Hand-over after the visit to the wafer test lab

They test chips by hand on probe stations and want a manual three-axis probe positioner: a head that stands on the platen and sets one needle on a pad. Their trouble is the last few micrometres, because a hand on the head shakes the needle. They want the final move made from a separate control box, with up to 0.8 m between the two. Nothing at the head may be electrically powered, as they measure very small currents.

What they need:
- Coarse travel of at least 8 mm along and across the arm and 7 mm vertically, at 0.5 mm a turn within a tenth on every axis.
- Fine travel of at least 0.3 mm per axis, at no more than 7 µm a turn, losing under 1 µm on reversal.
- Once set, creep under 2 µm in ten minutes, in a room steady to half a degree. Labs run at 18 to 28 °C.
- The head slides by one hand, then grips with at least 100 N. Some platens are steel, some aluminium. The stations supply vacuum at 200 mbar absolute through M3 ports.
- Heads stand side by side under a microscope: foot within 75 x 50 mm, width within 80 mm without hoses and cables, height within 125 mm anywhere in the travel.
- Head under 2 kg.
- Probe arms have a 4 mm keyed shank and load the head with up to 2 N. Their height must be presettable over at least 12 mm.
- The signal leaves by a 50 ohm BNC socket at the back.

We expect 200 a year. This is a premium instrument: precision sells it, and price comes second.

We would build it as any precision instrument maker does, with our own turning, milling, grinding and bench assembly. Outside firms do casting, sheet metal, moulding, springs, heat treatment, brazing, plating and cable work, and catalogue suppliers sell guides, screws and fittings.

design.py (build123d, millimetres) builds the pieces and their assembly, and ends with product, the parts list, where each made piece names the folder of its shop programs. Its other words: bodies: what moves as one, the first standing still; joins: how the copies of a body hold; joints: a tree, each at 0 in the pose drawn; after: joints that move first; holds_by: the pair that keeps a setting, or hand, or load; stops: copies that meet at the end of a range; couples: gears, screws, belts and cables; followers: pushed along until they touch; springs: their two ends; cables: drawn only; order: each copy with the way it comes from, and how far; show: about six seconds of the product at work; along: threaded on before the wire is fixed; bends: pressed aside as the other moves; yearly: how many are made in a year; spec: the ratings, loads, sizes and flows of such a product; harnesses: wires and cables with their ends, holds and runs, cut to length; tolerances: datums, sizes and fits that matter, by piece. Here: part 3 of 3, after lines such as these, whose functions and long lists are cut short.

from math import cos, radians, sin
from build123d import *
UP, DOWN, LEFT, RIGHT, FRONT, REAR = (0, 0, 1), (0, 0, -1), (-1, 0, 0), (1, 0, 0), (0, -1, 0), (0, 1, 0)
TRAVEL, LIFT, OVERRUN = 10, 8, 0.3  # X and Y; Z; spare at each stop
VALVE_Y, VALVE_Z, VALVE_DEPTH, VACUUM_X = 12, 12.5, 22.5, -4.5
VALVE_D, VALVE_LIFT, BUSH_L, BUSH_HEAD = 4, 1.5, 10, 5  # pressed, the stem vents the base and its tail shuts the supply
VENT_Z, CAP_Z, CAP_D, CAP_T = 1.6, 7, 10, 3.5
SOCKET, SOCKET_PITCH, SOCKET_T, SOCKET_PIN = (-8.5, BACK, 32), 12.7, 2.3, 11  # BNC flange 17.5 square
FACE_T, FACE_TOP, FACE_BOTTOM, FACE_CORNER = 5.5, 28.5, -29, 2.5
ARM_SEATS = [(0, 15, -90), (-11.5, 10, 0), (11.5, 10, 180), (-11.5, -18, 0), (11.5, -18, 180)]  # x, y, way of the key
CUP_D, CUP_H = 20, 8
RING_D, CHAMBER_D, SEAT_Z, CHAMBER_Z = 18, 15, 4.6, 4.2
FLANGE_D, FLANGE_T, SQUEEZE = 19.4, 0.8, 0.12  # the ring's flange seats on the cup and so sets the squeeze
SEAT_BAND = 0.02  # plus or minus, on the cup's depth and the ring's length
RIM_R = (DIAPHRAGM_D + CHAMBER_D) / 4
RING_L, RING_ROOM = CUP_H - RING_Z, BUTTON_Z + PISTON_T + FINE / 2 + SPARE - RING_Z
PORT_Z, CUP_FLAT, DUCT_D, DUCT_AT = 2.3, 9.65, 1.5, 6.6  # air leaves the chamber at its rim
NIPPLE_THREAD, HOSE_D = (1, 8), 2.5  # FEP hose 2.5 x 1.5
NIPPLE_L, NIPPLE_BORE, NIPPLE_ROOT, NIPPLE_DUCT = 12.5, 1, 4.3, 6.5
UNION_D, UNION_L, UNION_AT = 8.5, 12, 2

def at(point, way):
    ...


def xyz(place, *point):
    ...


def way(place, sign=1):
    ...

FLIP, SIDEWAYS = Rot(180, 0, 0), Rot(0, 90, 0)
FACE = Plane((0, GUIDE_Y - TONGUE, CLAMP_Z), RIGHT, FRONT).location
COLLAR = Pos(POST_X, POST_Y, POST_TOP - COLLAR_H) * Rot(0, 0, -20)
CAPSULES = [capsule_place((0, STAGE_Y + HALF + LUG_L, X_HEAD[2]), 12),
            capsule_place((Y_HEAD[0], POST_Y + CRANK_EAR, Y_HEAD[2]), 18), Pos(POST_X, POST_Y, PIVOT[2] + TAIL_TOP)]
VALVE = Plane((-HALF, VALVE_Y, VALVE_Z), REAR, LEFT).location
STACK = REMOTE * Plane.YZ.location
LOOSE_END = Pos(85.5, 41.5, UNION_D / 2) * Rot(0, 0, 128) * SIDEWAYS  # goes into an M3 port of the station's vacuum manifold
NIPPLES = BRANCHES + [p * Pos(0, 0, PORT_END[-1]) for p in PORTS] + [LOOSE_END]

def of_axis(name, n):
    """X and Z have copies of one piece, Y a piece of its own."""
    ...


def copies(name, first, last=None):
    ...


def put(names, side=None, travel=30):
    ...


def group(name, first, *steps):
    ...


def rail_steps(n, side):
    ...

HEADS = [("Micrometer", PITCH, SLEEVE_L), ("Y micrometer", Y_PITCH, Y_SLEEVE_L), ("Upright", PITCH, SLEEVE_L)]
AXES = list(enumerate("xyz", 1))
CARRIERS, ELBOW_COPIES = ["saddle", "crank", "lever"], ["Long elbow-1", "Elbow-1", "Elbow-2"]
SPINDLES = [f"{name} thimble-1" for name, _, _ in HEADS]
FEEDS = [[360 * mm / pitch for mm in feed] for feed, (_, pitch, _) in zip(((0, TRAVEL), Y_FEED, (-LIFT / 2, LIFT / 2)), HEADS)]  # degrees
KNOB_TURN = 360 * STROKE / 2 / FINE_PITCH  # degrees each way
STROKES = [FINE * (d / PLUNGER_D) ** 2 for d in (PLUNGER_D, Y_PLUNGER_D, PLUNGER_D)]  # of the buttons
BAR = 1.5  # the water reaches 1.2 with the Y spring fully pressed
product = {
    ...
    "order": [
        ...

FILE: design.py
        group("remote", "Remote cover-1", put(copies("Tie rod", 1, 4), way(STACK)), put(copies("Remote screw", 1, 4), way(STACK, -1)),
              *[put(f"Remote block-{n}", way(STACK), 70) for n, a in AXES], put("Remote cover-2", way(STACK)), put(copies("Remote screw", 5, 8), way(STACK)),
              *[put(f"@{a} master", DOWN, 100) for n, a in AXES], put(copies("Master screw", 1, 3), way(NIPPLES[3])),
              *[put(f"@port {n}", way(NIPPLES[3])) for n, a in AXES], put(copies("Foot", 1, 4), way(NIPPLES[3], -1))),
        put("Body-1"), put("@lever", DOWN), put("Pivot screw-1", RIGHT), put("@base", DOWN), put(copies("Base screw", 1, 3), DOWN),
        put("Signal socket-1", REAR), put(copies("Socket screw", 1, 4), REAR), put("Solder tag-1", LEFT), put("Tag screw-1", LEFT),
        put("Cable plug-1", UP), put("Cable sleeve-1", LEFT), put("Cable clip-2", LEFT), put("Clip screw-2", LEFT),
        put("Side cover-1", LEFT), put(copies("Cover screw", 1, 4), LEFT),  # over the cable
        *rail_steps(1, UP), {"put": ["@saddle"], "path": [[0, 0, 2], [0, -8, 0], [0, 0, 30]]},
        put(copies("Carriage screw", 1, 4), UP), put(copies("Preload screw", 1, 2), LEFT),
        put("Saddle spring-1", FRONT, 40), put("Spring screw-1", FRONT),
        put("@x capsule", LEFT), {"put": ["Capsule nut-1"], "path": [[0, -3.3, 0], [-30, 0, 0]]},
        *rail_steps(2, UP), put("Table-1", UP), put(copies("Table screw", 1, 4), UP), put(copies("Preload screw", 3, 4), FRONT),
        put("Slide spring-1", LEFT), put("Spring screw-2", LEFT),
        put("Top plate-1", UP), put(copies("Top screw", 1, 3) + copies("Top stud", 1, 3) + ["Wear strip-1"], UP),
        put("@z slide", FRONT), put(copies("Guide screw", 1, 2), UP),
        put("Post-1", UP), put("@crank", UP), put("Collar-1", UP),
        put(["Upright sleeve-1", SPINDLES[2]], UP, 60), put("Thimble screw-3", UP), put("Collar screw-1", way(COLLAR * SIDEWAYS)),
        *[put([f"{HEADS[n - 1][0]} sleeve-1", SPINDLES[n - 1]], REAR) for n in (1, 2)], put(copies("Thimble screw", 1, 2), REAR), put(copies("Stem screw", 1, 2), LEFT),
        put("Faceplate-1", FRONT), put("Clamp screw-1", FRONT), put("Arm screw-1", UP), put(["Arm screw-2", "Arm screw-4"], LEFT),
        put(["Arm screw-3", "Arm screw-5"], RIGHT), put("Cable clip-1", FRONT), put("Clip screw-1", FRONT), put("Standoff-1", REAR), put("@remote", UP),
        put("Supply nipple-1", UP), put("Supply gasket-1", way(LOOSE_END, -1)), *[put(f"Union nut-{n}", way(NIPPLES[n - 1]), UNION_L) for n in range(8, 2, -1)],
        *[{"put": [f"Union nut-{n}"], "path": [way(NIPPLES[n - 1], NIPPLE_THREAD[1]), [-1, 15, -13]]} for n in (2, 1)],  # along their hoses, past the body's side
        *[put(name, REAR) for name in ("Hose clip-1", "Hose clip washer-1", "Hose clip screw-1")],
    ],
    "tolerances": {
        "Capsule cup": {"datums": [[(CUP_D + RING_D) / 4, 0, CUP_H]], "features": [{"at": [0, RIM_R, SEAT_Z], "place": SEAT_BAND}]},
        "Clamp ring": {"datums": [[(FLANGE_D + RING_D) / 4, 0, RING_L], [0, 0, RING_L + FLANGE_T]], "features": [{"at": [0, RIM_R, 0], "place": SEAT_BAND}]}},
    "spec": {
        "range_c": [15, 35], "mbar": 200, "bar": BAR, "grams": 2400,  # head 1700, remote 700
        "vacuum": ["Base-1", "Base seal-1", "Valve bush-1", "Valve stem-1", "Valve seal-1", "Valve spring-1", "Port nipple-4", "Port seal-4", "Supply nipple-1"],
        "wetted": [*ELBOW_COPIES, *[of_axis(name, n) for name in ("Plunger", "Plunger seal") for n, a in AXES],
                   *[f"{name}-{n}" for name in ("Capsule cup", "Diaphragm", "Bleed screw", "Bleed washer", "Nipple", "Port nipple", "Port seal",
                                                "Master cylinder", "Fill screw", "Fill seal") for n, a in AXES]],
        "mates": [["Base-1", "probe station platen", [0, 0, 0], DOWN], ["Signal socket-1", "BNC jack", xyz(at(SOCKET, REAR), 0, 0, 17), REAR],
                  ["Faceplate-1", "probe arm seat 4", xyz(FACE, *ARM_SEATS[4][:2], FACE_T), FRONT], ["Supply nipple-1", "M3"]],
        "work": [{"drive": "x coarse", "by": "finger", "out": "reach", "travel": TRAVEL, "newtons": 1},
                 {"drive": "y coarse", "by": "finger", "out": "side", "travel": TRAVEL, "newtons": 1},
                 {"drive": "z coarse", "by": "finger", "out": "lift", "travel": LIFT, "newtons": 1},
                 *[{"drive": f"{a} fine", "by": "finger", "out": f"{a} capsule", "travel": STROKES[n - 1], "newtons": 14} for n, a in AXES]],
        "loads": [{"on": "Faceplate-1", "newtons": 2, "way": DOWN}, {"in": "Capsule cup-3", "bar": BAR}],
        "flows": [{"of": "air", "bar": 0.8, "in": [0, 0, 0.5], "out": xyz(NIPPLES[6], 0, 0, NIPPLE_L - 1), "bore": 1,
                   "open": {"vent": 0}, "shut": {"vent": VALVE_LIFT}},
                  {"of": "air", "bar": 0.8, "in": xyz(VALVE, 4, 0, VENT_Z), "out": [VACUUM_X, VALVE_Y, 3], "open": {"vent": VALVE_LIFT}, "shut": {"vent": 0}},
                  {"of": "water", "bar": BAR, "in": xyz(NIPPLES[2], 0, 0, NIPPLE_L - 2), "out": xyz(CAPSULES[2], DUCT_AT, 0, CHAMBER_Z - 0.5)}],
    },
    "show": [{"move": {"z coarse": FEEDS[2][1]}, "seconds": 1}, {"move": {"x coarse": FEEDS[0][1]}, "seconds": 1.2},
             *[{"move": {"y coarse": turn}, "seconds": 1} for turn in FEEDS[1]], {"move": {"z coarse": FEEDS[2][0]}, "seconds": 1.2},
             {"move": {"z fine": -KNOB_TURN / 2}, "seconds": 1}],
}
